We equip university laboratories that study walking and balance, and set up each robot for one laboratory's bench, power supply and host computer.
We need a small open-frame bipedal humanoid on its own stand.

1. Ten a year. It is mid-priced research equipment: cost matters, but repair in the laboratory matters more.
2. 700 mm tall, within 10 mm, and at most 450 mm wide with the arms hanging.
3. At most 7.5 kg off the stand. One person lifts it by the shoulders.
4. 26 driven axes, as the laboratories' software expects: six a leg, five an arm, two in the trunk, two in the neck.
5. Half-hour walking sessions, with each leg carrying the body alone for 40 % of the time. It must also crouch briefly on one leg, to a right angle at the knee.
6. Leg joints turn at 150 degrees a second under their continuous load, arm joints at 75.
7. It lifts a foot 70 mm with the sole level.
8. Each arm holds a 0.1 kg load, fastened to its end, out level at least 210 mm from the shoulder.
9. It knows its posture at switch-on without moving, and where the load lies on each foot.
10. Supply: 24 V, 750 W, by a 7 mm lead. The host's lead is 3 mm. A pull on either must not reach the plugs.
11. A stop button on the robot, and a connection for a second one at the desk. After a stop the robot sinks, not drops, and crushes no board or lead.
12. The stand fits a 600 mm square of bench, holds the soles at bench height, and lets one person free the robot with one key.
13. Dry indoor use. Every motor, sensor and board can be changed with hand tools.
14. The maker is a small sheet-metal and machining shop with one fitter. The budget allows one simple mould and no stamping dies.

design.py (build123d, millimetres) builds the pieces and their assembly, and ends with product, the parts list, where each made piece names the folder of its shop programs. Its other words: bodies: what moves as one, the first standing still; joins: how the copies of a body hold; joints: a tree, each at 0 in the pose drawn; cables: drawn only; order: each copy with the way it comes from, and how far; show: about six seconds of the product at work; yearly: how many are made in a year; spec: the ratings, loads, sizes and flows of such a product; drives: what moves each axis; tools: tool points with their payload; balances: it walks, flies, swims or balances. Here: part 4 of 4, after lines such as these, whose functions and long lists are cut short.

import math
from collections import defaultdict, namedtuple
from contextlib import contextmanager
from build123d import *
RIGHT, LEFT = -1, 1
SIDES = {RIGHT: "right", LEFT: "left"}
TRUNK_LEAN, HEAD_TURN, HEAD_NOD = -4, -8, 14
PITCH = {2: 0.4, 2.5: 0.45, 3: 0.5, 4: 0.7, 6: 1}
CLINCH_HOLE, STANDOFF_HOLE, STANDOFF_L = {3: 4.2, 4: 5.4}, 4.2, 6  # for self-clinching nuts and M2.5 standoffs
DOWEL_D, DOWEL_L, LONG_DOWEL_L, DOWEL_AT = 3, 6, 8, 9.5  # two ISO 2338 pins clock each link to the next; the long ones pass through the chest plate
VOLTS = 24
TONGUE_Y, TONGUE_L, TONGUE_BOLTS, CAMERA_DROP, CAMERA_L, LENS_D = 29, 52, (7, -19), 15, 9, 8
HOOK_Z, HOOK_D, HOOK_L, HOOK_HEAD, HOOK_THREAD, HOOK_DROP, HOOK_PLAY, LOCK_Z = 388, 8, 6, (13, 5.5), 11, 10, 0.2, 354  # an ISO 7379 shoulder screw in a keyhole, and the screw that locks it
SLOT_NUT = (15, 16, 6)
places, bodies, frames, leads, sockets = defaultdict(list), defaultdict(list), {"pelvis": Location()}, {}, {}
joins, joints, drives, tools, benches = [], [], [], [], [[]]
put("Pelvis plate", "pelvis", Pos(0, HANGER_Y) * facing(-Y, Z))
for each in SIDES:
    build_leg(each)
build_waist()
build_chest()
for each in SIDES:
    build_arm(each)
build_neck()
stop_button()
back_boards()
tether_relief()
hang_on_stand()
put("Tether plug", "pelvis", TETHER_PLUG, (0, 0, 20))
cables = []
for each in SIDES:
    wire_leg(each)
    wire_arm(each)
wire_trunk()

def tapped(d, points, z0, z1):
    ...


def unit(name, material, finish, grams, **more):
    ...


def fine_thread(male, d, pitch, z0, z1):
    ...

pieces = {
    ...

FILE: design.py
    "Idler outer ring": {"bought": "BEARING 686"},
    "Idler inner ring": {"bought": "BEARING 686"},
    "Twist outer ring": {"bought": "BEARING 6801"},
    "Twist inner ring": {"bought": "BEARING 6801"},
    "Thrust washer": unit("thrust washer 8 x 24 x 0.5, bearing polymer", "acetal (POM)", "white plastic", 0.3),
    "Force sensor": unit("ring force sensor 14 mm, resistive, 0 to 200 N", "PC", "black plastic", 0.5),
    "Foam washer": unit("silicone foam washer 6 x 9 x 3", "foam", "#d8d2c4 rubber", 0.05),
    "Foot washer": unit("large washer ISO 7093, M3", "steel", "zinc steel", 0.35),
    "Lead plug": unit("in-line plug and socket, 3 poles, keyed", "PA6", "black plastic", 0.6),
    "Foot plug": unit("in-line plug and socket, 6 poles, keyed", "PA6", "#2f6fd0 plastic", 2),
    "Tether plug": unit("tether plug, keyed, 2 power poles 40 A and 6 signal poles", "PA6", "black plastic", 12),
    "Twist bush": unit("cable grommet, push-in, 7 x 2.5", "rubber CR", "#d8d2c4 rubber", 0.1),
    "Shoulder bush": unit("cable grommet, push-in, 7 x 7.5", "rubber CR", "#d8d2c4 rubber", 0.2),
    "Guide grommet": unit("cable grommet, oval, for a hole 22 x 14 in 1.5 sheet", "rubber CR", "black rubber", 0.6),
    "Neck grommet": unit("cable grommet for a hole 22 in 1.5 sheet", "rubber CR", "black rubber", 0.7),
    "Cable clip": unit("cable clip 12 mm, screwed, M6", "PA6", "black plastic", 2.6),
    "Shield can": unit("shield can 16 x 22 x 3", "steel", "#e6dade paint", 1.2),
    "Camera": unit("cube camera 14 mm, 5 V 0.4 W, M8 x 0.5 lens barrel", "aluminium", "black plastic", 5, threads=fine_thread(True, LENS_D, 0.5, 0, 5.5)),
    "Lens ring": unit("lens lock ring M8 x 0.5", "aluminium", "black plastic", 0.4, threads=fine_thread(False, LENS_D, 0.5, 0, 2.5)),
    "Stop button": unit("emergency stop switch 16 mm, latching, normally closed, 24 V 3 A", "PA6", "#c0281e plastic", 18, threads=fine_thread(True, 16, 1, 0, -12)),
    "Stop button nut": unit("panel nut M16 x 1", "PA6", "black plastic", 1, threads=fine_thread(False, 16, 1, 0, 4)),
    "Slot nut": unit("slot nut M6 for an 8 mm slot", "steel", "zinc steel", 7, threads=tapped(6, [(0, 0)], 0, -SLOT_NUT[2])),
    "End cap": unit("end cap for 30 x 30 profile", "PA6", "black plastic", 3),
    "Post cap": unit("end cap for 30 x 30 profile, natural", "PA6", "#e8dcc4 plastic", 3),
    "Board spacer": unit("spacer sleeve 5 x 2.7 x 4", "PA6", "white plastic", 0.1),

    "Hook screw": unit("shoulder screw ISO 7379, 8 x 6, M6", "steel", "blackened steel", 10, threads=fine_thread(True, 6, PITCH[6], 0, -HOOK_THREAD)),
    "Dowel": {"bought": f"ISO2338 {DOWEL_D}x{DOWEL_L}"},
    "Long dowel": {"bought": f"ISO2338 {DOWEL_D}x{LONG_DOWEL_L}"},
    "Clinch nut M3": {"bought": "CLINCH M3"},
    "Clinch nut M4": {"bought": "CLINCH M4"},
    "Standoff": {"bought": f"STANDOFF M2.5x{STANDOFF_L}"},
    "Nut M3": {"bought": "ISO4032 M3"},
    "Nut M2.5": {"bought": "ISO4032 M2.5"},
    "Lock nut M3": {"bought": "ISO10511 M3", "finish": "blackened steel"},
    **{name: {"bought": f"{standard} {name.split()[-1]}", "finish": "zinc steel"} for name in places
       for start, standard in (("Screw", "ISO7045" if "M2x" in name else "ISO7380"), ("Set screw", "ISO4026"), ("Cap screw", "ISO4762"), ("Sunk screw", "ISO10642")) if name.startswith(start)},
}


STILL = {joint["name"]: 0 for joint in joints}


def stride(side, out=0):
    """One leg lifted with its sole level, and turned out; the opposite arm swings forward and the trunk leans over the standing leg."""
    up, down = SIDES[side], SIDES[-side]
    return {**STILL, f"{up} hip pitch": 55, f"{up} knee": -80, f"{up} ankle pitch": 25, f"{up} hip yaw": out, f"{up} hip roll": out / 2, f"{up} ankle roll": -out / 2,
            f"{down} shoulder pitch": 45, f"{down} elbow": 50, f"{up} shoulder pitch": -25, f"{up} elbow": 10, f"{up} shoulder roll": 10 + out, f"{down} shoulder roll": 10,
            "trunk roll": -6 * side, "neck yaw": side * out}


def wave(sense):
    """Both arms raised and turned, with a bow or a look upward."""
    arms = {f"{s} {axis}": angle for side, s in SIDES.items()
            for axis, angle in (("shoulder pitch", 70), ("shoulder roll", 50), ("elbow", 75), ("upper arm twist", 35 * sense), ("forearm twist", 50 * sense))}
    return {**STILL, **arms, "trunk pitch": 6 + 6 * sense, "neck pitch": 22 * sense - HEAD_NOD, "neck yaw": 30 * sense}


product = {
    "name": "Open-frame humanoid on its stand",
    "yearly": 10,
    "pieces": pieces,
    "bodies": bodies,
    "joins": joins,
    "joints": joints,  # on the stand, its bars stop the feet and its post the trunk before their ranges end
    "drives": drives,
    "tools": tools,
    "balances": True,  # off the stand
    "cables": cables,
    "order": benches[0],
    "show": [{"move": move, "seconds": seconds} for move, seconds in ((stride(RIGHT), 0.9), (stride(LEFT, 24), 1), (stride(RIGHT, 24), 1), (wave(1), 1.5), (wave(-1), 1.2), (STILL, 1))],
    "spec": {"grams": 9300, "volts": VOLTS, "watts": 750},
}
